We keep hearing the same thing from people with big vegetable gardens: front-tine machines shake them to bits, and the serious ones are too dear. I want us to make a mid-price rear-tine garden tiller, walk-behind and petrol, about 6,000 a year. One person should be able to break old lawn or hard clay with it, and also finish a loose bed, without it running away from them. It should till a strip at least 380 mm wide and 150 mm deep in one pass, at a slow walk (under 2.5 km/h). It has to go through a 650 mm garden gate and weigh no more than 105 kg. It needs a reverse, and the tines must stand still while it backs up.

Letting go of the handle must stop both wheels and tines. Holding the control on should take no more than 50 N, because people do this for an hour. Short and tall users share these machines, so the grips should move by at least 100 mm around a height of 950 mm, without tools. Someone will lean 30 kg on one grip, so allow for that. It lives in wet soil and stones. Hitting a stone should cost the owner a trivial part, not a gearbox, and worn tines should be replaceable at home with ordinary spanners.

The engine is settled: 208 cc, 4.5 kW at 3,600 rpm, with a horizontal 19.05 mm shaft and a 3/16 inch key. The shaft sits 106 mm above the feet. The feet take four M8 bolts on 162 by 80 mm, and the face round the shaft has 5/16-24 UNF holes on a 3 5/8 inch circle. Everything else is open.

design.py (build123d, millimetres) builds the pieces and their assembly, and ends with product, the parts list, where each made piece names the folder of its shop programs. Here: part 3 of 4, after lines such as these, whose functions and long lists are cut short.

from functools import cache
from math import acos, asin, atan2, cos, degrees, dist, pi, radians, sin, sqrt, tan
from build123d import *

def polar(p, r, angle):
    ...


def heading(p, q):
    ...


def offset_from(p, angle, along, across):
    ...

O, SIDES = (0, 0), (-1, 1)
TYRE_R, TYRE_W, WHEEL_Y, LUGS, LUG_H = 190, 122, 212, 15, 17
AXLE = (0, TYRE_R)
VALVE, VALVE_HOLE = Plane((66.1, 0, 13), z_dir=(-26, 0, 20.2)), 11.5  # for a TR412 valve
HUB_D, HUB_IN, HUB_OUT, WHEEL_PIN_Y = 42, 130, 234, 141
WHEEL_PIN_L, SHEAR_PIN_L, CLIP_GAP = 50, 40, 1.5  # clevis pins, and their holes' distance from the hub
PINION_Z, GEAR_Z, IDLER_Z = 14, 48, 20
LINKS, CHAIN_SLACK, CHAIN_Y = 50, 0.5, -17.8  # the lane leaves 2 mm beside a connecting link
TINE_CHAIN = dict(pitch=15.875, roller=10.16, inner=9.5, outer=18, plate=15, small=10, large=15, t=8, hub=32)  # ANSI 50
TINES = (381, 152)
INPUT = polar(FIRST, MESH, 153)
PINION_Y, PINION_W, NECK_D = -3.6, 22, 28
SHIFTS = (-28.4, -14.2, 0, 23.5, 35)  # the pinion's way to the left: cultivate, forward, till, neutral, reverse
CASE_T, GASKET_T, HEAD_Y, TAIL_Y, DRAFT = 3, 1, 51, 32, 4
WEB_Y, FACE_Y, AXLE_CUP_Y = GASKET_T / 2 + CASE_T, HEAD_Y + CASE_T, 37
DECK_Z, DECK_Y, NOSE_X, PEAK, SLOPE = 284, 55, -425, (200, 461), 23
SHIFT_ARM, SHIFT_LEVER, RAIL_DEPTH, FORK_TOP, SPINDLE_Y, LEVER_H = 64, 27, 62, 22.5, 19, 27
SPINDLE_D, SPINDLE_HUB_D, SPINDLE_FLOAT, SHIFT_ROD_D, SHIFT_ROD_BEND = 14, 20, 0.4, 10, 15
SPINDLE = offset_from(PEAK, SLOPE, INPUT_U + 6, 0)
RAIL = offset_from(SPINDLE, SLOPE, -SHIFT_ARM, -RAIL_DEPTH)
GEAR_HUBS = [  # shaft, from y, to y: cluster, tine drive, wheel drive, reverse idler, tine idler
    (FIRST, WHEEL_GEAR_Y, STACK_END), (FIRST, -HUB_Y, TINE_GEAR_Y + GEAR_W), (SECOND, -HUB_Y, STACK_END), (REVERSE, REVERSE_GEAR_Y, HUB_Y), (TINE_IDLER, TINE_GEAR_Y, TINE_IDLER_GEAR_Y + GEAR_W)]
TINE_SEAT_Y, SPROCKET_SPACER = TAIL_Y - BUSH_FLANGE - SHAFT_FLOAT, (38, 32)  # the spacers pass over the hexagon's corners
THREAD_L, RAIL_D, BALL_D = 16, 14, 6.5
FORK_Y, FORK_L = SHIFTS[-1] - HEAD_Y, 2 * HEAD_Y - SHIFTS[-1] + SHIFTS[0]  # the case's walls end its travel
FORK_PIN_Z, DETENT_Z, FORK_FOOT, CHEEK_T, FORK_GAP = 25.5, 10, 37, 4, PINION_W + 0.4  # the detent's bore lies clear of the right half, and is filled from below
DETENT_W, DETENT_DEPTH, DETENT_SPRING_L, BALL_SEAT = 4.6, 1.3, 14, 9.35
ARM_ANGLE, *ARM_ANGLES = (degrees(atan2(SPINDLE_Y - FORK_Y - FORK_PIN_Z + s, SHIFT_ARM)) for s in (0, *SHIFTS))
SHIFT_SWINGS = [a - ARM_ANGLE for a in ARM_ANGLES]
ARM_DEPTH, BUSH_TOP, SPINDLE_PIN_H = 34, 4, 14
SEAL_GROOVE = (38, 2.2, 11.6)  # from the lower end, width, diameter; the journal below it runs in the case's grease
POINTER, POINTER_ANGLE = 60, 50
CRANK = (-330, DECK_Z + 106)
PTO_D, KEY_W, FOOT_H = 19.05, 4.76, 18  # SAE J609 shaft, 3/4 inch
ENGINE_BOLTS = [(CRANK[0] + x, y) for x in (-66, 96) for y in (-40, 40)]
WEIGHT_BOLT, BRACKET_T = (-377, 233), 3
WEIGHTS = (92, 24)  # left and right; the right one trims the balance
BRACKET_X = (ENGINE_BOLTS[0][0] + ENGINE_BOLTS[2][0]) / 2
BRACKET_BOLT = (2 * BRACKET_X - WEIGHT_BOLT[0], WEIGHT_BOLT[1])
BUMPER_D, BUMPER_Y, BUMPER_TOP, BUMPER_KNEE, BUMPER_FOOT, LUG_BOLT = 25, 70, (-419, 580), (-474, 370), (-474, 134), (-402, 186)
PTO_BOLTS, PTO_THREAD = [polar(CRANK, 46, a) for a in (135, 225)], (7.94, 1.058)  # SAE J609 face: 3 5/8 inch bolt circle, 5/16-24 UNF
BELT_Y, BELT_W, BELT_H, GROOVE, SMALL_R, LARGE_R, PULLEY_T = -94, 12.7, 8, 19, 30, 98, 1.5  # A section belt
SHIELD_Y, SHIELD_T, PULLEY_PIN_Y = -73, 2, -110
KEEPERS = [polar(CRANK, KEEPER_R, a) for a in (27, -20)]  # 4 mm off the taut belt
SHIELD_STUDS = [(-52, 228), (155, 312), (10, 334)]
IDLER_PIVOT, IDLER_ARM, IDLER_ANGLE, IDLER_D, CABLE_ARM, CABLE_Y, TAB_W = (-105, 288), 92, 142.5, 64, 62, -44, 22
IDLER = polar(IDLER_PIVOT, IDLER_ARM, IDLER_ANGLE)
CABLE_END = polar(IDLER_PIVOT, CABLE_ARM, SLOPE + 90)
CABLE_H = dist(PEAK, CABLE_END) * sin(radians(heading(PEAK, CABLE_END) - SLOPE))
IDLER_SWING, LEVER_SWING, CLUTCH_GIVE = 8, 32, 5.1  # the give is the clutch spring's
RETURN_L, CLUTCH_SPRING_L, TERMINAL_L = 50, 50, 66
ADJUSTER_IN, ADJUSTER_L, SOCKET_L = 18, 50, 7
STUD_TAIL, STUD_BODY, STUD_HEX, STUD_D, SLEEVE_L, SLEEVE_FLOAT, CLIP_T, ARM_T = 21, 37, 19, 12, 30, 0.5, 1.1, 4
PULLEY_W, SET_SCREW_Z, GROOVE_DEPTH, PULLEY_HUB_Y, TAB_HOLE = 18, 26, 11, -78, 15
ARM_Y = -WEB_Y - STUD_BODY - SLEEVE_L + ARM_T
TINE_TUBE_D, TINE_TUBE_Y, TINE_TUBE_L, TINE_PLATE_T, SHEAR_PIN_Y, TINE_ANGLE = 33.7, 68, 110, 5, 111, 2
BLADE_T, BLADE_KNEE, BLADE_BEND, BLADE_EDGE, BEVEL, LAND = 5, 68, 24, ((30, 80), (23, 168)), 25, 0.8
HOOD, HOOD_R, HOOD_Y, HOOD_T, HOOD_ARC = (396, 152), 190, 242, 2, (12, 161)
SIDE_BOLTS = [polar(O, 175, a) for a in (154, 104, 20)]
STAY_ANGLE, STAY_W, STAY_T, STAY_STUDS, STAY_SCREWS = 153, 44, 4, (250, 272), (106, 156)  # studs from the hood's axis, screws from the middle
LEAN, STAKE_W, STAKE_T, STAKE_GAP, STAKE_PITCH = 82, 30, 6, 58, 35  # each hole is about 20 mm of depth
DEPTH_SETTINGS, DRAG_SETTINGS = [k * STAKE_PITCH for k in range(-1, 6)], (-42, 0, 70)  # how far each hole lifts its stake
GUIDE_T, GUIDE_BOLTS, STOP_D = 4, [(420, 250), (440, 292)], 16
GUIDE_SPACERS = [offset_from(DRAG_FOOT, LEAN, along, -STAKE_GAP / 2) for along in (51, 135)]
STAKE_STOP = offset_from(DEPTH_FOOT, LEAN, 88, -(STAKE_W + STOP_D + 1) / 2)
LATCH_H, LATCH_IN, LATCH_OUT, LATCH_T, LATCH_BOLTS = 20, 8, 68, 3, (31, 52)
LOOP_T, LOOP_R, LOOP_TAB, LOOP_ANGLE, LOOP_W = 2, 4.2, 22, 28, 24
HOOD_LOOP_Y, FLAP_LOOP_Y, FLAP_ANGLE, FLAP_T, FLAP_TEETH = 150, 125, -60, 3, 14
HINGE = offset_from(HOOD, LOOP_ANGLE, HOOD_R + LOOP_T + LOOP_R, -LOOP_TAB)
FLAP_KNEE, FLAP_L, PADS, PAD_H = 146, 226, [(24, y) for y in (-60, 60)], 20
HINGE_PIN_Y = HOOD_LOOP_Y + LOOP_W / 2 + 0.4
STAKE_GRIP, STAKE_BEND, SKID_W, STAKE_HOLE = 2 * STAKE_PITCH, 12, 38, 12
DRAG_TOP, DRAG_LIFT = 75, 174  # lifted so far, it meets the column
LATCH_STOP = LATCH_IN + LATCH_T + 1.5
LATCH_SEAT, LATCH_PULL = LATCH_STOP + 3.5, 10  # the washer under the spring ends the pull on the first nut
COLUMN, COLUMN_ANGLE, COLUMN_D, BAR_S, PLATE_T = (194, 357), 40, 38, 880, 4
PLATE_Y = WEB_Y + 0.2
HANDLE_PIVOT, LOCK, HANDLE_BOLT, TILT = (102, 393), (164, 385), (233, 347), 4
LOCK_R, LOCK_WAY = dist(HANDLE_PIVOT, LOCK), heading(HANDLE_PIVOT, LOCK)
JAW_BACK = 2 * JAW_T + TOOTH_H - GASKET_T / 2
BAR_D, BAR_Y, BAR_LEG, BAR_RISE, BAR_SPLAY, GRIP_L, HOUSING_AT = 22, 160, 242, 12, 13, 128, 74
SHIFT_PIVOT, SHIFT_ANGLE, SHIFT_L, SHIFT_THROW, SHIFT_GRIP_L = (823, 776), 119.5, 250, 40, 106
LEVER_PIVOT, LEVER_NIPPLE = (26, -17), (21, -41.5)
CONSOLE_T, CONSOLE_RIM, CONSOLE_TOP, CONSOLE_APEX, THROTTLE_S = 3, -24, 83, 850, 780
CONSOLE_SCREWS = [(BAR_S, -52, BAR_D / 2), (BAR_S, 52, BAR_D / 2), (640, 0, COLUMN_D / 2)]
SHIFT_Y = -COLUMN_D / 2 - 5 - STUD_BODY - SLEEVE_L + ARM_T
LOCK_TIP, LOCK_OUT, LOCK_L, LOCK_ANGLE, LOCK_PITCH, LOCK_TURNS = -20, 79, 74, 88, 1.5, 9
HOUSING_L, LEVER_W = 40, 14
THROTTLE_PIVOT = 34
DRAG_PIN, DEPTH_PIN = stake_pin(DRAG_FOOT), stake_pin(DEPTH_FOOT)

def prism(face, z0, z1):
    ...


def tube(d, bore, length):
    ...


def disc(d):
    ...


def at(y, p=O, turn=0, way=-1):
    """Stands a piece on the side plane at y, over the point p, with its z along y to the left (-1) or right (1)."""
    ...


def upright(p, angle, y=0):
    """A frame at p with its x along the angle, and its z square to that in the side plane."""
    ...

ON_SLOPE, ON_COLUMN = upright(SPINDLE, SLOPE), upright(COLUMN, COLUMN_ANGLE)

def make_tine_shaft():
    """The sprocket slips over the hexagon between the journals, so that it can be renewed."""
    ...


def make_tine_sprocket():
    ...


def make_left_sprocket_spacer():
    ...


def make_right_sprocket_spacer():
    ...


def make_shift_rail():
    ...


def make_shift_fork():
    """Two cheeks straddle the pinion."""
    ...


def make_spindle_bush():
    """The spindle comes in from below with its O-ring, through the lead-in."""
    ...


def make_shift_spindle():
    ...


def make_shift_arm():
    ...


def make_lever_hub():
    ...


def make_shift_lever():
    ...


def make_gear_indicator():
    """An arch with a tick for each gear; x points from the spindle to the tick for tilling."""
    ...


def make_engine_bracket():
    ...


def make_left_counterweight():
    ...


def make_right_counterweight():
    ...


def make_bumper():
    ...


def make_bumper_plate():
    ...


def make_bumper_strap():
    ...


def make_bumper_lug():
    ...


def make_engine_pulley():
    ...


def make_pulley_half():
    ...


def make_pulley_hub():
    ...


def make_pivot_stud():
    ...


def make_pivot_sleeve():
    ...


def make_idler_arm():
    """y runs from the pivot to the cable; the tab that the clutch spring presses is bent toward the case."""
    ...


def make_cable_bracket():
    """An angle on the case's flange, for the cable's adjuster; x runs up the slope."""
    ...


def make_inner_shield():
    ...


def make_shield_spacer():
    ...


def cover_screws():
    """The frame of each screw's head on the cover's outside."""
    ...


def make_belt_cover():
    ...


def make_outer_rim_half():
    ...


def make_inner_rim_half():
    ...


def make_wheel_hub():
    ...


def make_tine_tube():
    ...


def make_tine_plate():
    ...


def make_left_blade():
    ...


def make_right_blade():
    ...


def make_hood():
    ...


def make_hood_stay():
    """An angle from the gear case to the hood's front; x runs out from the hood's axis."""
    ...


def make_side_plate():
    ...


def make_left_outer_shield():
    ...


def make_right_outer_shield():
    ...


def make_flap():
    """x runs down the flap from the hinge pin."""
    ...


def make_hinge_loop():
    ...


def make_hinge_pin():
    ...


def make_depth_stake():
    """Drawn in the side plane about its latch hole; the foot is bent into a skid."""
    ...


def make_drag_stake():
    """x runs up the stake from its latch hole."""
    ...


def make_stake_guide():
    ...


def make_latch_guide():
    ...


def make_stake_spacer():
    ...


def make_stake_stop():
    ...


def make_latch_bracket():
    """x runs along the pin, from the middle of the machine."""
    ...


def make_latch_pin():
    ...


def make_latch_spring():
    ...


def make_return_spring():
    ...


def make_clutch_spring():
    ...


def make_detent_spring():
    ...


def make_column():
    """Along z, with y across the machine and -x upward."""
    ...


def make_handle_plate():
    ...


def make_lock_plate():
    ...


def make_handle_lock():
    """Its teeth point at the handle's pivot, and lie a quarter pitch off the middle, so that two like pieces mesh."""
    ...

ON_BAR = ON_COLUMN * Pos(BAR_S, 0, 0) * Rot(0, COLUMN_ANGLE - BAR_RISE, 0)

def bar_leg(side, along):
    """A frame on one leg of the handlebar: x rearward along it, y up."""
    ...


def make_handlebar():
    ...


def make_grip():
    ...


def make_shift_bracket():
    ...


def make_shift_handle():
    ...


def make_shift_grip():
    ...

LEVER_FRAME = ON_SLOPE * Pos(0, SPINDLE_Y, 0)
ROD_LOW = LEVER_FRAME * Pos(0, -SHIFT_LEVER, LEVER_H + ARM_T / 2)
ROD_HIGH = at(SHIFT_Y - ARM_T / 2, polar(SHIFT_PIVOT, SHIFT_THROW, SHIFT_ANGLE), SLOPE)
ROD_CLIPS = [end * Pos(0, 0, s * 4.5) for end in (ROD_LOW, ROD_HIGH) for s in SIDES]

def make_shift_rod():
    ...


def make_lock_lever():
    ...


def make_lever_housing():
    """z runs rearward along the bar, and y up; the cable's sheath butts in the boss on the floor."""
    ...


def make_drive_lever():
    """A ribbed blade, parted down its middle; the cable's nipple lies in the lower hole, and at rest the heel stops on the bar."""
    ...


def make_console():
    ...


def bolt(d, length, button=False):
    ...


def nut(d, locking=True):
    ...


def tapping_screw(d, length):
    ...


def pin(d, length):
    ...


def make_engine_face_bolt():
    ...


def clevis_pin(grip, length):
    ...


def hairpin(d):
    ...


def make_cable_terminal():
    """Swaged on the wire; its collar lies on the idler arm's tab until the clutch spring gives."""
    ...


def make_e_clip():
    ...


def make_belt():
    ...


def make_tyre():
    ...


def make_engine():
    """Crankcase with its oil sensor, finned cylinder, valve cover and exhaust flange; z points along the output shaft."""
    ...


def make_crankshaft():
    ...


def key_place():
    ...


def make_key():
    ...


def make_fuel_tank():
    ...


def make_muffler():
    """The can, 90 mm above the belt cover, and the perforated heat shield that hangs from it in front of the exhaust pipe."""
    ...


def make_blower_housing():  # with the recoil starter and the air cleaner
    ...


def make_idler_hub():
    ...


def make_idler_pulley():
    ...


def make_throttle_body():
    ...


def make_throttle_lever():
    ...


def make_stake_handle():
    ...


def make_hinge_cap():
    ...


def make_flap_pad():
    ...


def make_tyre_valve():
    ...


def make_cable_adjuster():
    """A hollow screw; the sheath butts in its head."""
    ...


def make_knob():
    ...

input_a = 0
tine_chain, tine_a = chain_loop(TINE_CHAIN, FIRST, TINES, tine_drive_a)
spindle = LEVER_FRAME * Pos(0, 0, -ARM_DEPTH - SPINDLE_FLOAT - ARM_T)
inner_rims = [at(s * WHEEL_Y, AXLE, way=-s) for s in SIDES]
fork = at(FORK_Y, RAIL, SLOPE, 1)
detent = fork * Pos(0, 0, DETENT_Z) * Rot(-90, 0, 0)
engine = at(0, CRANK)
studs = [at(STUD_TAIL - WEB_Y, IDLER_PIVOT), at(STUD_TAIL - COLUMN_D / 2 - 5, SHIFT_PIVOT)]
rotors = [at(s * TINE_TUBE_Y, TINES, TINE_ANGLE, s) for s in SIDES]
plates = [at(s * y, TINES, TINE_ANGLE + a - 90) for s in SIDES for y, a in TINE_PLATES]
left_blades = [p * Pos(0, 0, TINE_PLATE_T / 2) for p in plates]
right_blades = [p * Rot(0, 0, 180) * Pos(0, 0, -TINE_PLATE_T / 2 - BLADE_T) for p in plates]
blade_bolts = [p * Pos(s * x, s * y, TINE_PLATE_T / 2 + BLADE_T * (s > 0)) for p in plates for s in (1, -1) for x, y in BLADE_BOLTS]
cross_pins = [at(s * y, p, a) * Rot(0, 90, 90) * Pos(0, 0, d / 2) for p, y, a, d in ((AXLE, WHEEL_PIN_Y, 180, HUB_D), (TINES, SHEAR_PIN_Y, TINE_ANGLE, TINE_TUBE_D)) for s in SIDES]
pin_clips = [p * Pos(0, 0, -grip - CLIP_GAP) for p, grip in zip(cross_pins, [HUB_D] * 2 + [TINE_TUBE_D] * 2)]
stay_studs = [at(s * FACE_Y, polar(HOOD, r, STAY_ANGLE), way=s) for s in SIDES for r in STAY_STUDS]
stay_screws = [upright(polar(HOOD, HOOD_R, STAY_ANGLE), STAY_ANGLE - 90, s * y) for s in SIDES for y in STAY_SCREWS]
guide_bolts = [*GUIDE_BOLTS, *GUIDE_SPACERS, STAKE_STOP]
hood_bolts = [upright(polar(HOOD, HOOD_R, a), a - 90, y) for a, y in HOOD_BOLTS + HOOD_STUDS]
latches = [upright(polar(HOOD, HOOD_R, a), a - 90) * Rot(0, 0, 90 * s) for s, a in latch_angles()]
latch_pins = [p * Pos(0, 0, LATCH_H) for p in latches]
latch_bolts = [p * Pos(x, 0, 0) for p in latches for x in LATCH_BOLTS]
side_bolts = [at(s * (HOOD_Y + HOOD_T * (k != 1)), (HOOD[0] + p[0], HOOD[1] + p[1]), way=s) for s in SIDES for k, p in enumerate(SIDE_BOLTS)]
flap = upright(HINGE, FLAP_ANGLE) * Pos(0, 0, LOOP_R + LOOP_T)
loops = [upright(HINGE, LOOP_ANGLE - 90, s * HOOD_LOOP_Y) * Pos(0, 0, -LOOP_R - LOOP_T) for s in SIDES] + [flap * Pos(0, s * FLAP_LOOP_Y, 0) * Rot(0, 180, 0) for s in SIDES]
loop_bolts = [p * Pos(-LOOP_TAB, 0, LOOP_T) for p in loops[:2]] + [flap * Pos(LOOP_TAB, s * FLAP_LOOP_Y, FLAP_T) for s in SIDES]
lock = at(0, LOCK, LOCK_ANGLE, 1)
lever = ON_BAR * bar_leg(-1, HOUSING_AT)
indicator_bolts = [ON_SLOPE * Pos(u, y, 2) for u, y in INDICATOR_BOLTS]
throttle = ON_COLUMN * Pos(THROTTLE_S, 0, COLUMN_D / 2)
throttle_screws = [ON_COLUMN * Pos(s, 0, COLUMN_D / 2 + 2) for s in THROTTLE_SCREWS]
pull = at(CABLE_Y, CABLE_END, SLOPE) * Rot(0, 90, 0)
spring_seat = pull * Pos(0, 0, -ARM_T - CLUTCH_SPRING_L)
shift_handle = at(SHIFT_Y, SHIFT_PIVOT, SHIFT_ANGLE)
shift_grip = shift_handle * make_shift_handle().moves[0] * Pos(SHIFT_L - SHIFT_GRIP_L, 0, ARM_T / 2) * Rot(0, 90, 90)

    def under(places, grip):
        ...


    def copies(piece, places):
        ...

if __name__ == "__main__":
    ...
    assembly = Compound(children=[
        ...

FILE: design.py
        at(TINE_TUBE_Y + TINE_TUBE_L, TINES, TINE_ANGLE) * make_tine_shaft(),  # Tine shaft-1
        at(CHAIN_Y + TINE_CHAIN["t"] / 2, TINES, tine_a) * make_tine_sprocket(),  # Tine sprocket-1
        at(-TINE_SEAT_Y, TINES, way=1) * make_left_sprocket_spacer(),  # Left sprocket spacer-1
        at(TINE_SEAT_Y, TINES) * make_right_sprocket_spacer(),  # Right sprocket spacer-1
        at(CHAIN_Y) * tine_chain,  # Tine chain-1
        at(-HEAD_Y - THREAD_L, RAIL, way=1) * make_shift_rail(),  # Shift rail-1
        fork * make_shift_fork(),  # Shift fork-1
        fork * Pos(0, 10 - FORK_TOP, FORK_PIN_Z) * Rot(90, 0, 0) * prism(disc(6), 0, 16),  # Fork pin-1
        detent * Pos(0, 0, BALL_SEAT) * Solid.make_sphere(BALL_D / 2),  # Detent ball-1
        detent * Pos(0, 0, BALL_SEAT + BALL_D / 2 - 0.7) * make_detent_spring(),  # Detent spring-1
        detent * Pos(0, 0, BALL_SEAT + BALL_D / 2 - 0.7 + DETENT_SPRING_L + 10) * prism(disc(8), -10, 0),  # Detent screw-1
        ON_SLOPE * Pos(0, SPINDLE_Y, -ARM_DEPTH) * make_spindle_bush(),  # Spindle bush-1
        spindle * make_shift_spindle(),  # Shift spindle-1
        spindle * Pos(0, 0, SEAL_GROOVE[0] + SEAL_GROOVE[1] / 2) * Solid.make_torus(6.5, 0.75),  # Spindle seal-1
        spindle * Rot(0, 0, ARM_ANGLE) * make_shift_arm(),  # Shift arm-1
        LEVER_FRAME * Pos(0, 0, BUSH_TOP + SPINDLE_FLOAT) * make_lever_hub(),  # Lever hub-1
        LEVER_FRAME * Pos(0, 0, LEVER_H) * make_shift_lever(),  # Shift lever-1
        LEVER_FRAME * Pos(0, 0, SPINDLE_PIN_H) * Rot(0, 90, 0) * pin(5, SPINDLE_HUB_D),  # Lever hub pin-1
        ON_SLOPE * Pos(0, SPINDLE_Y, 0) * Rot(0, 0, POINTER_ANGLE) * make_gear_indicator(),  # Gear indicator-1
        *copies(bolt(6, 14, True), indicator_bolts),  # Indicator screw
        *copies(nut(6), under(indicator_bolts, 2 + CASE_T)),  # Indicator nut
        *copies(make_engine_bracket(), [Pos(BRACKET_X, s * WEB_Y, WEIGHT_BOLT[1]) * Rot(0, 0, 90 + 90 * s) * Rot(90, 0, 0) for s in SIDES]),  # Engine bracket
        at(-WEB_Y - BRACKET_T, BRACKET_BOLT) * bolt(10, 30),  # Bracket bolt-1
        at(WEB_Y + BRACKET_T, BRACKET_BOLT, way=1) * nut(10),  # Bracket nut-1
        at(-WEB_Y - BRACKET_T - WEIGHTS[0] / 2, WEIGHT_BOLT) * make_left_counterweight(),  # Left counterweight-1
        at(WEB_Y + BRACKET_T + WEIGHTS[1] / 2, WEIGHT_BOLT) * make_right_counterweight(),  # Right counterweight-1
        at(-114, WEIGHT_BOLT) * prism(disc(10), -160, 0),  # Weight rod-1
        *copies(nut(10), [at(s * (WEB_Y + BRACKET_T + length), WEIGHT_BOLT, way=s) for s, length in zip(SIDES, WEIGHTS)]),  # Weight nut
        engine * make_engine(),  # Engine-1
        engine * make_crankshaft(),  # Crankshaft-1
        upright(CRANK, 0) * make_fuel_tank(),  # Fuel tank-1
        engine * make_muffler(),  # Muffler-1
        at(0, CRANK, way=1) * make_blower_housing(),  # Blower housing-1
        *copies(bolt(8, 40), [Pos(x, y, DECK_Z - CASE_T - BRACKET_T) * Rot(180, 0, 0) for x, y in ENGINE_BOLTS]),  # Engine bolt
        *copies(nut(8), [Pos(x, y, DECK_Z + FOOT_H + 4 * (x < CRANK[0])) for x, y in ENGINE_BOLTS]),  # Engine nut
        Pos() * make_bumper(),  # Bumper-1
        Pos(0, 0, DECK_Z + FOOT_H) * make_bumper_plate(),  # Bumper plate-1
        upright(offset_from(BUMPER_KNEE, heading(BUMPER_KNEE, BUMPER_TOP), 68, -2), heading(BUMPER_KNEE, BUMPER_TOP)) * make_bumper_strap(),  # Bumper strap-1
        at(-WEB_Y) * make_bumper_lug(),  # Bumper lug-1
        at(-WEB_Y - 4, LUG_BOLT) * bolt(8, 25),  # Lug bolt-1
        at(WEB_Y, LUG_BOLT, way=1) * nut(8),  # Lug nut-1
        engine * key_place() * make_key(),  # Key-1
        at(BELT_Y + PULLEY_W / 2, CRANK) * make_engine_pulley(),  # Engine pulley-1
        at(BELT_Y + PULLEY_W / 2 - SET_SCREW_Z, CRANK) * Rot(-90, 0, 0) * Pos(0, 0, PTO_D / 2 + 9.985) * prism(disc(8), -10, 0),  # Pulley set screw-1
        at(PULLEY_HUB_Y, INPUT, input_a) * make_pulley_hub(),  # Pulley hub-1
        *copies(make_pulley_half(), [at(BELT_Y, INPUT, way=s) for s in SIDES]),  # Pulley half
        at(PULLEY_PIN_Y, INPUT, input_a) * Rot(0, 90, 0) * pin(6, 26),  # Pulley pin-1
        at(BELT_Y) * make_belt(),  # Belt-1
        *copies(make_pivot_stud(), studs),  # Pivot stud
        *copies(nut(10), [at(WEB_Y, IDLER_PIVOT, way=1), at(-COLUMN_D / 2, SHIFT_PIVOT, way=1)]),  # Stud nut
        *copies(make_pivot_sleeve(), [p * Pos(0, 0, STUD_TAIL + STUD_BODY) for p in studs]),  # Pivot sleeve
        *copies(make_e_clip(), [p * Pos(0, 0, STUD_TAIL + STUD_BODY + SLEEVE_L + SLEEVE_FLOAT + 0.02) for p in studs]),  # Stud clip
        at(ARM_Y, IDLER_PIVOT, SLOPE) * make_idler_arm(),  # Idler arm-1
        at(ARM_Y - ARM_T, IDLER) * make_idler_hub(),  # Idler hub-1
        at(BELT_Y, IDLER) * make_idler_pulley(),  # Idler pulley-1
        at(ARM_Y, IDLER, way=1) * bolt(10, 55),  # Idler bolt-1
        at(ARM_Y - ARM_T - 34, IDLER) * nut(10),  # Idler nut-1
        pull * make_return_spring(),  # Return spring-1
        upright(offset_from(CABLE_END, SLOPE, RETURN_L, -CABLE_H), SLOPE, CABLE_Y) * make_cable_bracket(),  # Cable bracket-1
        pull * Pos(0, 0, RETURN_L - ADJUSTER_IN) * make_cable_adjuster(),  # Cable adjuster-1
        *copies(nut(6, False), [pull * Pos(0, 0, z) for z in (RETURN_L - 5.2, RETURN_L + ARM_T)]),  # Adjuster nut
        pull * make_cable_terminal(),  # Cable terminal-1
        spring_seat * make_clutch_spring(),  # Clutch spring-1
        spring_seat * Pos(0, 0, -1.6) * tube(18, 6.4, 1.6),  # Terminal washer-1
        *copies(nut(6), under([spring_seat], 1.6)),  # Terminal nut
        at(SHIELD_Y) * make_inner_shield(),  # Inner shield-1
        *copies(prism(disc(8), 0, 35), [at(-FACE_Y, p) for p in SHIELD_STUDS]),  # Shield stud
        *copies(make_shield_spacer(), [at(-FACE_Y, p) for p in SHIELD_STUDS]),  # Shield spacer
        *copies(nut(8), [at(SHIELD_Y - SHIELD_T, p) for p in SHIELD_STUDS]),  # Shield nut
        *copies(make_engine_face_bolt(), [at(SHIELD_Y - SHIELD_T, p) for p in PTO_BOLTS]),  # Engine face bolt
        *copies(bolt(8, 35), [at(SHIELD_Y, p, way=1) for p in KEEPERS]),  # Belt keeper
        *copies(nut(8), [at(SHIELD_Y - SHIELD_T, p) for p in KEEPERS]),  # Keeper nut
        at(SHIELD_Y) * make_belt_cover(),  # Belt cover-1
        *copies(tapping_screw(4.8, 13), [at(SHIELD_Y) * p for p in cover_screws()]),  # Cover screw
        *copies(make_wheel_hub(), [at(s * HUB_IN, AXLE, 180, s) for s in SIDES]),  # Wheel hub
        *copies(make_outer_rim_half(), [at(s * WHEEL_Y, AXLE, way=s) for s in SIDES]),  # Outer rim half
        *copies(make_inner_rim_half(), inner_rims),  # Inner rim half
        *copies(make_tyre_valve(), [p * VALVE.location for p in inner_rims]),  # Tyre valve
        *copies(make_tyre(), [at(s * WHEEL_Y, AXLE, -3.5) for s in SIDES]),  # Tyre
        *copies(clevis_pin(HUB_D, WHEEL_PIN_L), cross_pins[:2]),  # Wheel pin
        *copies(make_tine_tube(), rotors),  # Tine tube
        *copies(make_tine_plate(), [p * Pos(0, 0, -TINE_PLATE_T / 2) for p in plates]),  # Tine plate
        *copies(make_left_blade(), left_blades),  # Left blade
        *copies(make_right_blade(), right_blades),  # Right blade
        *copies(bolt(8, 25), blade_bolts),  # Blade bolt
        *copies(nut(8), under(blade_bolts, BLADE_T + TINE_PLATE_T)),  # Blade nut
        *copies(clevis_pin(TINE_TUBE_D, SHEAR_PIN_L), cross_pins[2:]),  # Shear pin
        *copies(hairpin(8), pin_clips),  # Pin clip
        at(0, HOOD) * make_hood(),  # Hood-1
        *copies(bolt(8, 16, True), hood_bolts[:2]),  # Hood bolt
        *copies(prism(disc(8), 0, 16), under(hood_bolts[2:], HOOD_T + 0.02)),  # Hood stud
        *copies(nut(8), under(hood_bolts, HOOD_T + CASE_T + 0.08)),  # Hood nut
        *copies(make_hood_stay(), [at(s * FACE_Y, HOOD, STAY_ANGLE, s) for s in SIDES]),  # Hood stay
        *copies(prism(disc(8), 0, 16), stay_studs),  # Stay stud
        *copies(nut(8), [p * Pos(0, 0, STAY_T) for p in stay_studs]),  # Stay stud nut
        *copies(bolt(6, 16, True), under(stay_screws, HOOD_T + 0.05)),  # Stay screw
        *copies(nut(6), [p * Pos(0, 0, STAY_T) for p in stay_screws]),  # Stay screw nut
        *copies(make_side_plate(), [at(HOOD_T - HOOD_Y + HOOD_T, HOOD), at(HOOD_Y - HOOD_T, HOOD)]),  # Side plate
        at(-HOOD_Y, HOOD) * make_left_outer_shield(),  # Left outer shield-1
        at(HOOD_Y, HOOD) * make_right_outer_shield(),  # Right outer shield-1
        *copies(bolt(8, 16, True), side_bolts),  # Side bolt
        *copies(nut(8), [at(s * (HOOD_Y - 2 * HOOD_T), (HOOD[0] + p[0], HOOD[1] + p[1]), way=-s) for s in SIDES for p in SIDE_BOLTS]),  # Side nut
        at(-WEB_Y) * make_stake_guide(),  # Stake guide-1
        at(WEB_Y + GUIDE_T) * make_latch_guide(),  # Latch guide-1
        *copies(make_stake_spacer(), [at(WEB_Y, p) for p in GUIDE_SPACERS]),  # Stake spacer
        at(WEB_Y, STAKE_STOP) * make_stake_stop(),  # Stake stop-1
        *copies(bolt(8, 30), [at(-WEB_Y - GUIDE_T, p) for p in guide_bolts]),  # Guide bolt
        *copies(nut(8), [at(WEB_Y + GUIDE_T, p, way=1) for p in guide_bolts]),  # Guide nut
        at(STAKE_T / 2, DRAG_PIN, LEAN) * make_drag_stake(),  # Drag stake-1
        at(STAKE_T / 2, DEPTH_PIN) * make_depth_stake(),  # Depth stake-1
        at(-STAKE_T / 2, polar(DEPTH_PIN, STAKE_GRIP, LEAN)) * make_stake_handle(),  # Stake handle-1
        at(STAKE_T / 2, polar(DEPTH_PIN, STAKE_GRIP, LEAN), way=1) * bolt(10, 20),  # Stake bolt-1
        *copies(make_latch_bracket(), latches),  # Latch bracket
        *copies(bolt(6, 14, True), under(latch_bolts, HOOD_T + 0.05)),  # Latch bolt
        *copies(nut(6), [p * Pos(0, 0, LATCH_T) * Rot(0, 0, 30) for p in latch_bolts]),  # Latch nut
        *copies(make_latch_pin(), latch_pins),  # Latch pin
        *copies(pin(3, 14), [p * Pos(LATCH_STOP, 0, 0) * Rot(90, 0, 0) for p in latch_pins]),  # Latch cross pin
        *copies(tube(24, 8.4, 2), [p * Pos(LATCH_STOP + 1.5, 0, 0) * Rot(0, 90, 0) for p in latch_pins]),  # Latch washer
        *copies(make_latch_spring(), [p * Pos(LATCH_SEAT, 0, 0) * Rot(0, 90, 0) for p in latch_pins]),  # Latch spring
        flap * make_flap(),  # Flap-1
        *copies(make_flap_pad(), [flap * Pos(*p) for p in PADS]),  # Flap pad
        *copies(bolt(6, 10, True), [flap * Pos(*p, FLAP_T) for p in PADS]),  # Pad bolt
        *copies(make_hinge_loop(), loops),  # Hinge loop
        *copies(bolt(6, 14, True), loop_bolts),  # Loop bolt
        *copies(nut(6), under(loop_bolts[:2], LOOP_T + HOOD_T) + under(loop_bolts[2:], LOOP_T + FLAP_T)),  # Loop nut
        at(HINGE_PIN_Y + 6, HINGE, LOOP_ANGLE + 90) * make_hinge_pin(),  # Hinge pin-1
        *copies(make_hinge_cap(), [at(s * HINGE_PIN_Y, HINGE, way=s) for s in SIDES]),  # Hinge cap

        ON_COLUMN * Rot(0, 90, 0) * make_column(),  # Column-1
        at(-PLATE_Y) * make_handle_plate(),  # Handle plate-1
        at(PLATE_Y + PLATE_T) * make_lock_plate(),  # Lock plate-1
        *copies(bolt(10, 30), [at(PLATE_Y + PLATE_T, p, way=1) for p in (HANDLE_PIVOT, HANDLE_BOLT)]),  # Pivot bolt
        *copies(nut(10), [at(-PLATE_Y - PLATE_T, p) for p in (HANDLE_PIVOT, HANDLE_BOLT)]),  # Pivot nut
        *copies(make_handle_lock(), [at(-GASKET_T / 2, LOCK, LOCK_WAY, 1), at(JAW_BACK, LOCK, LOCK_WAY)]),  # Handle lock
        at(JAW_BACK, LOCK, way=1) * tube(20, 10.5, 2),  # Lock washer-1
        lock * make_lock_lever(),  # Lock lever-1
        *copies(nut(10, False), [at(-PLATE_Y - PLATE_T, LOCK), at(JAW_BACK + 2, LOCK, way=1)]),  # Lock nut
        lock * Pos(LOCK_L - 4, 0, LOCK_OUT) * Rot(0, 90, 0) * make_knob(),  # Lock knob-1
        ON_BAR * make_handlebar(),  # Handlebar-1
        *copies(make_grip(), [ON_BAR * bar_leg(s, BAR_LEG - GRIP_L) * Rot(0, 90, 0) for s in SIDES]),  # Grip
        lever * Rot(0, 90, 0) * make_lever_housing(),  # Lever housing-1
        lever * Pos(7, 0, BAR_D / 2 + 3.45) * bolt(4, 35, True),  # Housing screw-1
        lever * Pos(7, 0, -BAR_D / 2 - 3.45) * Rot(180, 0, 0) * nut(4),  # Housing nut-1
        lever * make_drive_lever(),  # Drive lever-1
        lever * Pos(*LEVER_PIVOT, LEVER_W / 2 + 3.6) * bolt(5, 30, True),  # Lever bolt-1
        lever * Pos(*LEVER_PIVOT, -LEVER_W / 2 - 3.6) * Rot(180, 0, 0) * nut(5),  # Lever nut-1
        lever * Pos(*LEVER_NIPPLE) * (pin(5, LEVER_W - 1) - Rot(0, 90, 0) * pin(2.1, 6)),  # Barrel nipple-1
        at(-COLUMN_D / 2) * make_shift_bracket(),  # Shift bracket-1
        shift_handle * make_shift_handle(),  # Shift handle-1
        shift_grip * make_shift_grip(),  # Shift grip-1
        Pos() * make_shift_rod(),  # Shift rod-1
        *copies(hairpin(SHIFT_ROD_D), ROD_CLIPS),  # Hairpin
        throttle * make_throttle_body(),  # Throttle body-1
        ON_COLUMN * Pos(THROTTLE_S, 0, THROTTLE_PIVOT) * Rot(90, 0, 0) * make_throttle_lever(),  # Throttle lever-1
        *copies(bolt(5, 50, True), throttle_screws),  # Throttle screw
        *copies(nut(5), under(throttle_screws, COLUMN_D + 2)),  # Throttle nut
        ON_COLUMN * make_console(),  # Console-1
        *copies(tapping_screw(4.8, 38), [ON_COLUMN * Pos(s, y, -z) * Rot(180, 0, 0) for s, y, z in CONSOLE_SCREWS[:2]]),  # Console screw
        ON_COLUMN * Pos(*CONSOLE_SCREWS[2][:2], -COLUMN_D / 2) * Rot(180, 0, 0) * tapping_screw(4.8, 50),  # Long console screw-1
    ])

    def each(piece, *numbers):
        """Names of copies: each("Nut", 4) is the first four, each("Nut", 2, 3) the second and third."""
        return [f"{piece}-{k}" for k in range(numbers[0] if len(numbers) > 1 else 1, numbers[-1] + 1)]

    def one(*pieces):
        return [f"{piece}-1" for piece in pieces]

    def made(material, finish, *pieces, **words):
        return {p: {"folder": p.lower().replace(" ", "_"), "material": material, "finish": finish, **words} for p in pieces}

    def bought(name, *pieces, **words):
        return {p: {"bought": name, **words} for p in pieces}

    def thread(d, pitch, start, end, male=True):
        return {"male": male, "d": d, "pitch": pitch, "from": list(start), "to": list(end)}

    def point(p, y=0):
        return [p[0], y, p[1]]

    def along(angle):
        return point(polar(O, 1, angle))

    def axis_of(place):
        return list(Plane(place).z_dir)

    def hinge(name, on, p, y=0, **words):
        return {"name": name, "type": "hinge", "on": on, "moves": name, "at": point(p, y), "axis": LEFT, **words}

    def slide(name, on, place, axis, travel, **words):
        return {"name": name, "type": "slide", "on": on, "moves": name, "at": list(place), "axis": list(axis), "range": travel, **words}

    def put(names, way, travel=150, **words):
        return {"put": [names] if isinstance(names, str) else names, "from": list(way), "travel": travel, **words}

    def path(names, *moves):
        return {"put": [names] if isinstance(names, str) else names, "path": [list(m) for m in moves]}

    def fitted(names, places, way=1, travel=40):
        return [put(n, [way * v for v in axis_of(p)], travel) for n, p in zip(names, places)]

    def group(name, first, *steps):
        return {"group": name, "steps": [{"put": [first] if isinstance(first, str) else first}, *steps]}

    def wound(name):
        return {"put": [name], "in_place": "wound"}

    def both(piece, half, travel=60):
        return [put(each(piece, half), LEFT, travel), put(each(piece, half + 1, 2 * half), RIGHT, travel)]

    LEFT, RIGHT, UP, DOWN = [0, -1, 0], [0, 1, 0], [0, 0, 1], [0, 0, -1]
    normal, uphill = Vector(along(SLOPE + 90)), Vector(along(SLOPE))
    out = Vector(0, -250, 0)
    BLACK, ORANGE, ZINC, BARE = "black paint", "#e2601a paint", "zinc steel", "steel"
    ENGINE = "petrol engine 208 cc 4.5 kW 3600 rpm, 3/4 inch keyed shaft"

    def rotor(k):
        steps = [put(f"Tine plate-{3 * k + n}", (LEFT, RIGHT)[k], 140) for n in (1, 2, 3)]
        for n in range(3 * k, 3 * k + 3):
            steps += [put(f"{piece}-{n + 1}", Plane(place[n]).y_dir, 160) for piece, place in (("Left blade", left_blades), ("Right blade", right_blades))]
            steps += [put(each("Blade bolt", 4 * n + 1, 4 * n + 4), LEFT, 26), put(each("Blade nut", 4 * n + 1, 4 * n + 4), RIGHT, 16)]
        return group(f"rotor {k + 1}", f"Tine tube-{k + 1}", *steps)

    def welded_half(name, k, *steps):
        outer, inner = (LEFT, RIGHT)[k], (RIGHT, LEFT)[k]
        return group(name, f"{name.capitalize()}-1", put([*each("Bearing cup", 2 * k + 1, 2 * k + 2), f"Input cup-{k + 1}", *each("Stay stud", 2 * k + 1, 2 * k + 2)], outer, 40), *steps,
                     put(each("Bronze bush", 2 * k + 1, 2 * k + 2), inner, 80))

    def bearing(k):
        return put([f"Input bearing {ring} ring-{k}" for ring in ("outer", "inner")], LEFT, 80)

    def geared(name, k, *steps):
        """A hub with its two needle bearings pressed in, slid onto its shaft."""
        return [group(name.lower(), f"{name}-1", put(f"Needle bearing-{2 * k - 1}", LEFT, 30), put(f"Needle bearing-{2 * k}", RIGHT, 30), *steps), put(f"@{name.lower()}", LEFT)]

    def latch(k):
        n, way = k + 1, Plane(latches[k])
        return [put(f"Latch bracket-{n}", way.z_dir, 40), put(each("Latch bolt", 2 * k + 1, 2 * k + 2), -way.z_dir, 20), put(each("Latch nut", 2 * k + 1, 2 * k + 2), way.z_dir, 40)]

    def latch_pin(k):
        n, way = k + 1, Plane(latches[k])
        return [put(f"Latch spring-{n}", way.z_dir, 40), put(f"Latch washer-{n}", way.z_dir, 40), put(f"Latch pin-{n}", way.x_dir, 100), put(f"Latch cross pin-{n}", way.y_dir, 40)]

    forward, pulled = list(-Plane(lever).x_dir), list(-Plane(pull).z_dir)
    clutch_sheath = [
        ["handle", list((lever * Pos(SOCKET_L, LEVER_NIPPLE[1])).position), forward], ["handle", list((lever * Pos(-6, LEVER_NIPPLE[1])).position), forward],
        ["handle", [885, -70, 885], [-0.6, 0.7, -0.3]], ["handle", point(offset_from(COLUMN, COLUMN_ANGLE, 805, -30), -12), along(COLUMN_ANGLE + 180)],
        ["handle", point(offset_from(COLUMN, COLUMN_ANGLE, 660, -30), -10), along(COLUMN_ANGLE + 180)], ["handle", point(offset_from(COLUMN, COLUMN_ANGLE, 345, -25), -6), along(COLUMN_ANGLE + 186)],
        ["frame", [340, -34, 452], [-1, -0.1, -0.1]], ["frame", [110, CABLE_Y, 438], along(192)],
        *(["frame", list((pull * Pos(0, 0, RETURN_L - ADJUSTER_IN + ADJUSTER_L + z)).position), pulled] for z in (1, -SOCKET_L))]

    product = {
        "name": "Rear-tine garden tiller",
        "yearly": 6000,
        "pieces": {
            **made("steel DC01", BLACK, "Pulley half", "Inner shield", "Side plate", "Left outer shield", "Right outer shield", "Flap", "Gear indicator"),
            **made("steel DC01", ORANGE, "Hood"),
            **made("steel DC01", "light grey paint", "Outer rim half", "Inner rim half"),
            **made("steel DC01", ZINC, "Latch bracket"),
            **made("card", "grey card", "Gasket"),
            **made("mild steel S235", BLACK, "Bearing cup", "Input cup", "Spindle bush", "Cable bracket", "Engine bracket", "Bumper", "Bumper plate", "Bumper strap", "Bumper lug", "Pulley hub", "Shift bracket"),
            **made("mild steel S235", "light grey paint", "Wheel hub"),
            **made("mild steel S235", ZINC, "Lever hub", "Shift lever", "Pivot sleeve", "Idler arm", "Shield spacer", "Stake spacer", "Stake stop", "Shift arm", "Hinge pin", "Latch pin"),
            **made("mild steel S235", BARE, "Gear spacer", "Long spacer", "Idler spacer", "Left sprocket spacer", "Right sprocket spacer"),
            **made("structural steel S355", ZINC, "Shift spindle", "Shift handle", "Lock lever", "Hinge loop"),
            **made("structural steel S355", "blackened steel", "Axle", "Axle sprocket"),
            **made("structural steel S355", BLACK, "Left case", "Right case", "Tine tube", "Tine plate", "Hood stay", "Stake guide", "Latch guide", "Drag stake", "Column", "Handle plate", "Lock plate", "Handlebar"),
            **made("free-cutting steel 11SMnPb30", ZINC, "Engine pulley", "Pivot stud"),
            **made("case-hardening steel 16MnCr5", BARE, "Input shaft", "Sliding pinion", "Gear", "Idler gear", "Reverse idler", "Tine idler", "Shift rail"),
            **made("case-hardening steel 16MnCr5", "blackened steel", "Tine shaft", "Tine sprocket"),
            **made("sintered steel", BARE, "Cluster pinion", "Tine drive sprocket", "Wheel drive sprocket", "Shift fork"),
            **made("sintered steel", ZINC, "Handle lock"),
            **made("alloy steel 42CrMo4", BLACK, "Left blade", "Right blade"),
            **made("steel C45", BLACK, "Depth stake"),
            **made("alloy steel 42CrMo4", BARE, "Gear shaft"),
            **made("alloy steel 42CrMo4", ZINC, "Shift rod"),
            **made("phosphor bronze", "bronze", "Bronze bush"),
            **made("cast iron", BLACK, "Left counterweight", "Right counterweight"),
            **made("spring steel", BARE, "Detent spring"),
            **made("stainless steel 304", "stainless steel", "Latch spring", "Return spring", "Clutch spring"),
            **made("PP", "#e2601a plastic", "Belt cover", "Console"),
            **made("PA6-GF30", "black plastic", "Lever housing", "Drive lever"),
            **made("TPE", "black rubber", "Grip", "Shift grip"),
            **bought(ENGINE, "Engine", finish="aluminium", grams=11500, threads=[thread(*PTO_THREAD, (p[0] - CRANK[0], p[1] - CRANK[1], -SHIELD_Y), (p[0] - CRANK[0], p[1] - CRANK[1], -SHIELD_Y - 20), False) for p in PTO_BOLTS]),
            **bought(ENGINE, "Crankshaft", finish="steel"),
            **bought(ENGINE, "Fuel tank", "Muffler", "Blower housing", finish=BLACK, grams=1300),
            **bought("tubeless lug tyre 15 x 5.00-6", "Tyre", material="rubber", finish="black rubber", grams=3200),
            **bought("snap-in tyre valve TR412", "Tyre valve", material="rubber", finish="black rubber"),
            **bought("aramid-cord clutching V-belt 4LK480", "Belt", material="rubber", finish="black rubber", grams=130),
            **bought("roller chain ANSI 35, 50 pitches", "Wheel chain", finish="blackened steel", grams=160),
            **bought("roller chain ANSI 50, 50 pitches", "Tine chain", finish="blackened steel", grams=800),
            **bought("flat idler pulley 64 mm with ball bearing", "Idler hub", "Idler pulley", finish=ZINC),
            **bought("throttle control with friction lever and cable", "Throttle body", "Throttle lever", finish="black plastic"),
            **bought("sealed ball bearing 6202-2RS C3, 15 x 35 x 11", "Input bearing outer ring", "Input bearing inner ring", finish=BARE, grams=22),
            **bought("needle bearing HK1512", "Needle bearing", finish=BARE, grams=10),
            **bought("hardened thrust washer AS1528, 15 x 28 x 1", "Thrust washer", finish=BARE),
            **bought("shaft seal with dust lip 25 x 35 x 7 NBR", "Oil seal", material="rubber NBR", finish="black rubber"),
            **bought("grease nipple M6", "Grease nipple", finish=ZINC, threads=[thread(6, 1, (0, 0, 0), (0, 0, -5))]),
            **bought("ball knob 26, M10", "Lock knob", material="bakelite", finish="black plastic", threads=[thread(10, 1.5, (0, 0, -8), (0, 0, 4), False)]),
            **bought("cylindrical handle 18 x 60, M10", "Stake handle", material="bakelite", finish="black plastic", threads=[thread(10, 1.5, (0, 0, 0), (0, 0, 20), False)]),
            **bought("Bowden cable adjuster M6 x 40", "Cable adjuster", finish=ZINC, threads=[thread(6, 1, (0, 0, ADJUSTER_L - 10), (0, 0, 0))]),
            **bought("swaged stud terminal M6 for 2 mm wire", "Cable terminal", finish=ZINC, threads=[thread(6, 1, (0, 0, 20 - TERMINAL_L), (0, 0, -TERMINAL_L))]),
            **bought("large washer ISO 7093, 6.4 x 18 x 1.6", "Terminal washer", finish=ZINC),
            **bought("serrated flange nut DIN 6923 M10", "Shaft nut", finish=ZINC, threads=[thread(10, 1.5, (0, 0, 0), (0, 0, 10), False)]),
            **bought("hexagon bolt 5/16-24 UNF x 5/8", "Engine face bolt", finish=ZINC, threads=[thread(*PTO_THREAD, (0, 0, 0), (0, 0, -15.9))]),
            **bought(f"clevis pin 8 x {WHEEL_PIN_L}", "Wheel pin", finish=ZINC),
            **bought(f"mild steel clevis pin 8 x {SHEAR_PIN_L}, 24 kN in double shear", "Shear pin", finish=ZINC),  # it shears at 300 Nm
            **bought("solderless barrel nipple 5 x 13 for 2 mm wire", "Barrel nipple", finish=ZINC),
            **bought("rubber buffer 20 x 20, tapped M6", "Flap pad", material="rubber", finish="black rubber", threads=[thread(6, 1, (0, 0, 0), (0, 0, -9), False)]),
            **bought("parallel key 3/16 x 1 inch", "Key", finish=BARE),
            **bought("large washer ISO 7093, 8.4 x 24 x 2", "Latch washer", finish=ZINC),
            **bought("weld stud M8 x 16", "Hood stud", "Stay stud", material="mild steel S235", finish=BARE, threads=[thread(8, 1.25, (0, 0, 0), (0, 0, 16))]),
            **bought("weld stud M8 x 35", "Shield stud", material="mild steel S235", finish=BARE, threads=[thread(8, 1.25, (0, 0, 0), (0, 0, 35))]),
            **bought("push-on axle cap 8", "Hinge cap", finish=ZINC),
            **bought("hairpin clip 2.4 for 10 mm", "Hairpin", material="spring steel", finish=ZINC),
            **bought("hairpin clip 2.4 for 8 mm", "Pin clip", material="spring steel", finish=ZINC),
            **{name: {"bought": f"spring pin ISO 8752 {size}", "finish": "blackened steel"} for name, size in (("Lever hub pin", "5 x 20"), ("Pulley pin", "6 x 26"), ("Latch cross pin", "3 x 14"))},
            **bought("ISO7040 M6", "Case nut", "Indicator nut", "Latch nut", "Loop nut", "Stay screw nut", "Terminal nut"),
            **bought("ISO7040 M8", "Engine nut", "Lug nut", "Shield nut", "Hood nut", "Side nut", "Guide nut", "Blade nut", "Stay stud nut", "Keeper nut"),
            **bought("ISO7040 M10", "Bracket nut", "Weight nut", "Stud nut", "Idler nut", "Pivot nut"),
            **bought("ISO4032 M6", "Nipple nut", "Adjuster nut"),
            **bought("ISO4026 M8x10", "Detent screw", "Pulley set screw"),  # these, the engine face, stake and pad bolts and the knob take thread locker
            **bought("ISO4017 M8x25", "Lug bolt", "Blade bolt"),
            **bought("ISO7380 M8x16", "Hood bolt", "Side bolt"),
            **bought("ISO4017 M10x30", "Bracket bolt", "Pivot bolt"),
            **bought("ISO7380 M6x14", "Indicator screw", "Latch bolt", "Loop bolt"),
            **bought("ISO7040 M5", "Lever nut", "Throttle nut"),
            **{name: {"bought": size} for name, size in {
                "Case screw": "ISO4017 M6x16", "Engine bolt": "ISO4017 M8x40", "Idler bolt": "ISO4017 M10x55", "Guide bolt": "ISO4017 M8x30", "Stay screw": "ISO7380 M6x16",
                "Belt keeper": "ISO4017 M8x35", "Lock washer": "ISO7089 M10", "Stake bolt": "ISO4017 M10x20", "Lock nut": "ISO4032 M10",
                "Weight rod": "ROD M10x160", "Fork pin": "ISO2338 6x16", "Detent ball": f"BALL {BALL_D}", "Spindle seal": "ORING 11.5x1.5",
                "Stud clip": "DIN6799 9", "Pad bolt": "ISO7380 M6x10", "Lever bolt": "ISO7380 M5x30", "Throttle screw": "ISO7380 M5x50", "Housing screw": "ISO7380 M4x35", "Housing nut": "ISO10511 M4",
                "Cover screw": "TAPPING 4.8x13", "Console screw": "TAPPING 4.8x38", "Long console screw": "TAPPING 4.8x50"}.items()},
        },
        "bodies": {
            "frame": one("Right case"),
            "engine": one("Crankshaft", "Key", "Engine pulley", "Pulley set screw"),
            "input": one("Input shaft", "Pulley hub", "Pulley pin") + each("Pulley half", 2) + each("Input bearing inner ring", 2),
            "pinion": one("Sliding pinion"),
            "cluster": ["Cluster pinion-1", "Gear-1", "Gear-4", *each("Needle bearing", 2)],
            "tine drive": ["Tine drive sprocket-1", "Gear-2", *each("Needle bearing", 3, 4)],
            "second": ["Wheel drive sprocket-1", "Gear-3", *each("Needle bearing", 5, 6)],
            "reverse idler": ["Reverse idler-1", "Idler gear-1", *each("Needle bearing", 7, 8)],
            "tine idler": ["Tine idler-1", "Idler gear-2", *each("Needle bearing", 9, 10)],
            "axle": one("Axle", "Axle sprocket") + each("Wheel hub", 2) + each("Outer rim half", 2) + each("Inner rim half", 2) + each("Tyre valve", 2) + each("Tyre", 2) + each("Wheel pin", 2) + each("Pin clip", 2),
            "tines": one("Tine shaft", "Tine sprocket", "Left sprocket spacer", "Right sprocket spacer") + each("Tine tube", 2) + each("Tine plate", 6) + each("Left blade", 6) + each("Right blade", 6) + each("Blade bolt", 24) + each("Blade nut", 24)
            + each("Shear pin", 2) + each("Pin clip", 3, 4),
            "fork": one("Shift fork", "Fork pin", "Detent spring", "Detent screw"),
            "detent": one("Detent ball"),
            "shift lever": one("Shift spindle", "Spindle seal", "Shift arm", "Lever hub", "Shift lever", "Lever hub pin"),
            "shift rod": ["Shift rod-1", *each("Hairpin", 4)],
            "shift handle": ["Shift handle-1", "Shift grip-1", "Pivot sleeve-2"],
            "idler arm": one("Idler arm", "Pivot sleeve", "Idler hub", "Idler bolt", "Idler nut"),
            "cable end": one("Cable terminal", "Terminal washer", "Terminal nut"),
            "idler": one("Idler pulley"),
            "handle": one("Column", "Handlebar", "Handle plate", "Lock plate", "Lock nut", "Lever housing", "Housing screw", "Housing nut", "Lever bolt", "Lever nut", "Shift bracket", "Throttle body", "Console", "Long console screw")
            + each("Pivot bolt", 2) + each("Pivot nut", 2) + each("Grip", 2) + each("Throttle screw", 2) + each("Throttle nut", 2) + each("Console screw", 2) + ["Pivot stud-2", "Stud nut-2", "Stud clip-2"],
            "lock": ["Lock lever-1", "Lock nut-2", "Lock knob-1"],
            "lock jaw": ["Handle lock-2", "Lock washer-1"],
            "drive lever": one("Drive lever", "Barrel nipple"),
            "throttle": one("Throttle lever"),
            "left shield": one("Left outer shield"),
            "right shield": one("Right outer shield"),
            "flap": one("Flap") + each("Flap pad", 2) + each("Pad bolt", 2) + each("Hinge loop", 3, 4) + each("Loop bolt", 3, 4) + each("Loop nut", 3, 4),
            "drag stake": one("Drag stake"),
            "depth stake": one("Depth stake", "Stake handle", "Stake bolt"),
            "drag latch": one("Latch pin", "Latch cross pin", "Latch washer"),
            "depth latch": ["Latch pin-2", "Latch cross pin-2", "Latch washer-2"],
        },
        "joins": [
            *([f"{piece}-{k + 1}", ("Left case-1", "Right case-1")[2 * k // count], "weld"] for piece, count in (("Bearing cup", 4), ("Input cup", 2), ("Stay stud", 4)) for k in range(count)),
            *([f"{piece}-{k}", f"Bearing cup-{k}", "press"] for piece in ("Bronze bush", "Oil seal") for k in (1, 2, 3, 4)),
            *([f"Input bearing inner ring-{k}", "Input shaft-1", "press"] for k in (1, 2)),
            *([f"Needle bearing-{2 * k + n}", hub, "press"] for k, hub in enumerate(one("Cluster pinion", "Tine drive sprocket", "Wheel drive sprocket", "Reverse idler", "Tine idler")) for n in (1, 2)),
            *([*one(a, b), "weld"] for a, b in (
                ("Spindle bush", "Right case"), ("Nipple nut", "Right case"), ("Cable bracket", "Left case"), ("Axle sprocket", "Axle"), ("Shift arm", "Shift spindle"), ("Shift lever", "Lever hub"),
                ("Bumper plate", "Bumper"), ("Bumper strap", "Bumper"), ("Bumper lug", "Bumper"), ("Pivot sleeve", "Idler arm"), ("Handlebar", "Column"), ("Shift bracket", "Column"),
                ("Handle plate", "Column"), ("Lock plate", "Column"), ("Lock nut", "Handle plate"))),
            ["Pivot sleeve-2", "Shift handle-1", "weld"], ["Lock nut-2", "Lock lever-1", "weld"], [*each("Pulley half", 2), "weld"],
            *([f"{piece}-{k + 1}", f"{on}-1", "weld"] for piece, on, count in (("Shield stud", "Left case", 3), ("Pulley half", "Pulley hub", 2), ("Hood stud", "Hood", 2)) for k in range(count)),
            *([f"{a}-{k}", f"{b}-{k}", "weld"] for a, b in (("Outer rim half", "Wheel hub"), ("Inner rim half", "Wheel hub"), ("Outer rim half", "Inner rim half")) for k in (1, 2)),
            *([f"Tine plate-{k + 1}", f"Tine tube-{k // 3 + 1}", "weld"] for k in range(6)),
            *([*one(a, b), "press"] for a, b in (("Fork pin", "Shift fork"), ("Lever hub pin", "Shift spindle"), ("Pulley pin", "Input shaft"))),
            *([f"Latch cross pin-{k}", f"Latch pin-{k}", "press"] for k in (1, 2)),
            *([f"Grip-{k}", "Handlebar-1", "press"] for k in (1, 2)), [*one("Shift grip", "Shift handle"), "press"],  # pushed on wet with grip cement
            *([f"{a}-{k}", f"{b} rim half-{k}", "press"] for a, b in (("Tyre", "Outer"), ("Tyre", "Inner"), ("Tyre valve", "Inner")) for k in (1, 2)),
            *([f"Hairpin-{k}", "Shift rod-1", "clamp"] for k in (1, 2, 3, 4)),
            *([f"Pin clip-{k + 1}", held, "clamp"] for k, held in enumerate(each("Wheel pin", 2) + each("Shear pin", 2))),
            *([f"Hinge cap-{k}", "Hinge pin-1", "press"] for k in (1, 2)),
        ],
        "joints": [
            hinge("engine", "frame", CRANK), hinge("input", "frame", INPUT), hinge("axle", "frame", AXLE), hinge("tines", "frame", TINES),
            *(hinge(name, "frame", p, (y0 + y1) / 2) for name, (p, y0, y1) in zip(("cluster", "tine drive", "second", "reverse idler", "tine idler"), GEAR_HUBS)),
            slide("fork", "frame", point(RAIL, FORK_Y + DETENT_Z), LEFT, [SHIFTS[0], SHIFTS[-1]], after={"handle": 0}, holds_by=one("Detent ball", "Shift rail")),
            hinge("pinion", "fork", INPUT, PINION_Y + PINION_W / 2),  # the input shaft's hexagon carries and turns it, and the fork only moves it along
            slide("detent", "fork", point(RAIL, FORK_Y + DETENT_Z), -normal, [0, 1]),
            {"name": "shift lever", "type": "hinge", "on": "frame", "moves": "shift lever", "at": point(SPINDLE, SPINDLE_Y), "axis": list(normal), "range": [SHIFT_SWINGS[0], SHIFT_SWINGS[-1]], "after": {"handle": 0}},

            {"name": "shift rod", "type": "ball", "on": "shift lever", "moves": "shift rod", "at": list(ROD_LOW.position), "axis": list(normal), "range": {"tilt": [-4, 4], "lean": [-4, 4], "turn": [-30, 30]}},  # at both ends a bent end in an oversize hole
            hinge("handle", "frame", HANDLE_PIVOT, range=[-TILT, TILT], after={"lock": -360, "lock jaw": LOCK_PITCH, "fork": 0}, holds_by=each("Handle lock", 2)),
            {"name": "lock", "type": "screw", "on": "handle", "moves": "lock", "at": point(LOCK), "axis": LEFT, "pitch": LOCK_PITCH, "range": [-360 * LOCK_TURNS, 0], "comes_out": True},
            slide("lock jaw", "handle", point(LOCK, JAW_BACK), RIGHT, [0, LOCK_PITCH], after={"lock": -360}),
            hinge("shift handle", "handle", SHIFT_PIVOT, SHIFT_Y, range=[-16.8, 16.8], after={"handle": 0}),  # at the highest and lowest setting of the handle, its swing lies 6 degrees aside
            {"name": "drive lever", "type": "hinge", "on": "handle", "moves": "drive lever", "at": list((lever * Pos(*LEVER_PIVOT)).position), "axis": axis_of(lever), "range": [0, LEVER_SWING], "holds_by": "hand"},
            hinge("throttle", "handle", offset_from(COLUMN, COLUMN_ANGLE, THROTTLE_S, THROTTLE_PIVOT), range=[-24, 24], holds_by=one("Throttle lever", "Throttle body")),
            hinge("idler arm", "frame", IDLER_PIVOT, ARM_Y, range=[-IDLER_SWING, 0]),
            slide("cable end", "idler arm", pull.position, axis_of(pull), [0, CLUTCH_GIVE]),
            hinge("idler", "idler arm", IDLER, BELT_Y),
            hinge("flap", "frame", HINGE, range=[0, 75], holds_by="hand"),
            *(hinge(f"{side.lower()} shield", "frame", tuple(Vector(HOOD) + Vector(SIDE_BOLTS[0])), s * HOOD_Y, range=[-4, 3.9], holds_by=[f"{side} outer shield-1", f"Side bolt-{k}"])
              for side, s, k in (("Left", -1, 3), ("Right", 1, 6))),
            *(slide(name, "frame", p.position, Plane(p).x_dir, [0, LATCH_PULL]) for name, p in zip(("drag latch", "depth latch"), latch_pins)),
            slide("drag stake", "frame", point(DRAG_PIN), along(LEAN), [DRAG_SETTINGS[0], DRAG_LIFT], after={"drag latch": LATCH_PULL}, holds_by=one("Latch pin", "Drag stake")),
            slide("depth stake", "frame", point(DEPTH_PIN), along(LEAN), [DEPTH_SETTINGS[0], DEPTH_SETTINGS[-1]], after={"depth latch": LATCH_PULL, "flap": 35}, holds_by=["Latch pin-2", "Depth stake-1"]),
        ],
        "loops": [
            {"between": ["shift lever", "fork"], "type": "slot", "at": list((fork * Pos(0, -FORK_TOP - 3, FORK_PIN_Z)).position), "axis": list(normal), "along": list(Plane(LEVER_FRAME * Rot(0, 0, ARM_ANGLE)).x_dir)},
            {"between": ["shift rod", "shift handle"], "at": list(ROD_HIGH.position), "axis": LEFT, "type": "ball"},
        ],
        "couples": [
            {"follows": "input", "drive": "engine", "between": one("Pulley half", "Engine pulley"), "belt": "Belt-1"},
            {"follows": "pinion", "drive": "input", "ratio": 1, "between": one("Sliding pinion", "Input shaft")},
            {"follows": "cluster", "drive": "pinion", "ratio": -PINION_Z / GEAR_Z, "between": one("Gear", "Sliding pinion")},
            {"follows": "tine drive", "drive": "pinion", "ratio": -PINION_Z / GEAR_Z, "between": ["Gear-2", "Sliding pinion-1"]},
            {"follows": "second", "drive": "cluster", "ratio": -PINION_Z / GEAR_Z, "between": ["Gear-3", "Cluster pinion-1"]},
            {"follows": "reverse idler", "drive": "cluster", "ratio": -GEAR_Z / PINION_Z, "between": one("Reverse idler", "Gear")},
            {"follows": "tine idler", "drive": "tine drive", "ratio": -GEAR_Z / PINION_Z, "between": ["Tine idler-1", "Gear-2"]},
            {"follows": "axle", "drive": "second", "between": one("Axle sprocket", "Wheel drive sprocket"), "belt": "Wheel chain-1"},
            {"follows": "tines", "drive": "tine drive", "between": one("Tine sprocket", "Tine drive sprocket"), "belt": "Tine chain-1"},
            {"follows": "idler arm", "drive": "drive lever", "ratio": -IDLER_SWING / LEVER_SWING, "cable": True},
            {"follows": "cable end", "drive": "drive lever", "ratio": CLUTCH_GIVE / LEVER_SWING, "cable": True},  # the spring gives only once the belt is taut
        ],
        "followers": [{"joint": "detent", "between": one("Detent ball", "Shift rail"), "toward": -1}],
        "bends": [one("Belt", "Idler pulley")],
        "springs": [
            {"copy": "Detent spring-1", "from": ["detent", list((detent * Pos(0, 0, BALL_SEAT + BALL_D / 2 - 0.7)).position)], "to": ["fork", list((detent * Pos(0, 0, BALL_SEAT + BALL_D / 2 - 0.7 + DETENT_SPRING_L)).position)]},
            {"copy": "Return spring-1", "from": ["idler arm", list(pull.position)], "to": ["frame", list((pull * Pos(0, 0, RETURN_L)).position)]},
            {"copy": "Clutch spring-1", "from": ["cable end", list(spring_seat.position)], "to": ["idler arm", list((pull * Pos(0, 0, -ARM_T)).position)]},
            *({"copy": f"Latch spring-{k + 1}", "from": [body, list((p * Pos(LATCH_SEAT, 0, 0)).position)], "to": ["frame", list((p * Pos(LATCH_OUT - LATCH_T, 0, 0)).position)]} for k, (body, p) in enumerate(zip(("drag latch", "depth latch"), latch_pins))),
        ],
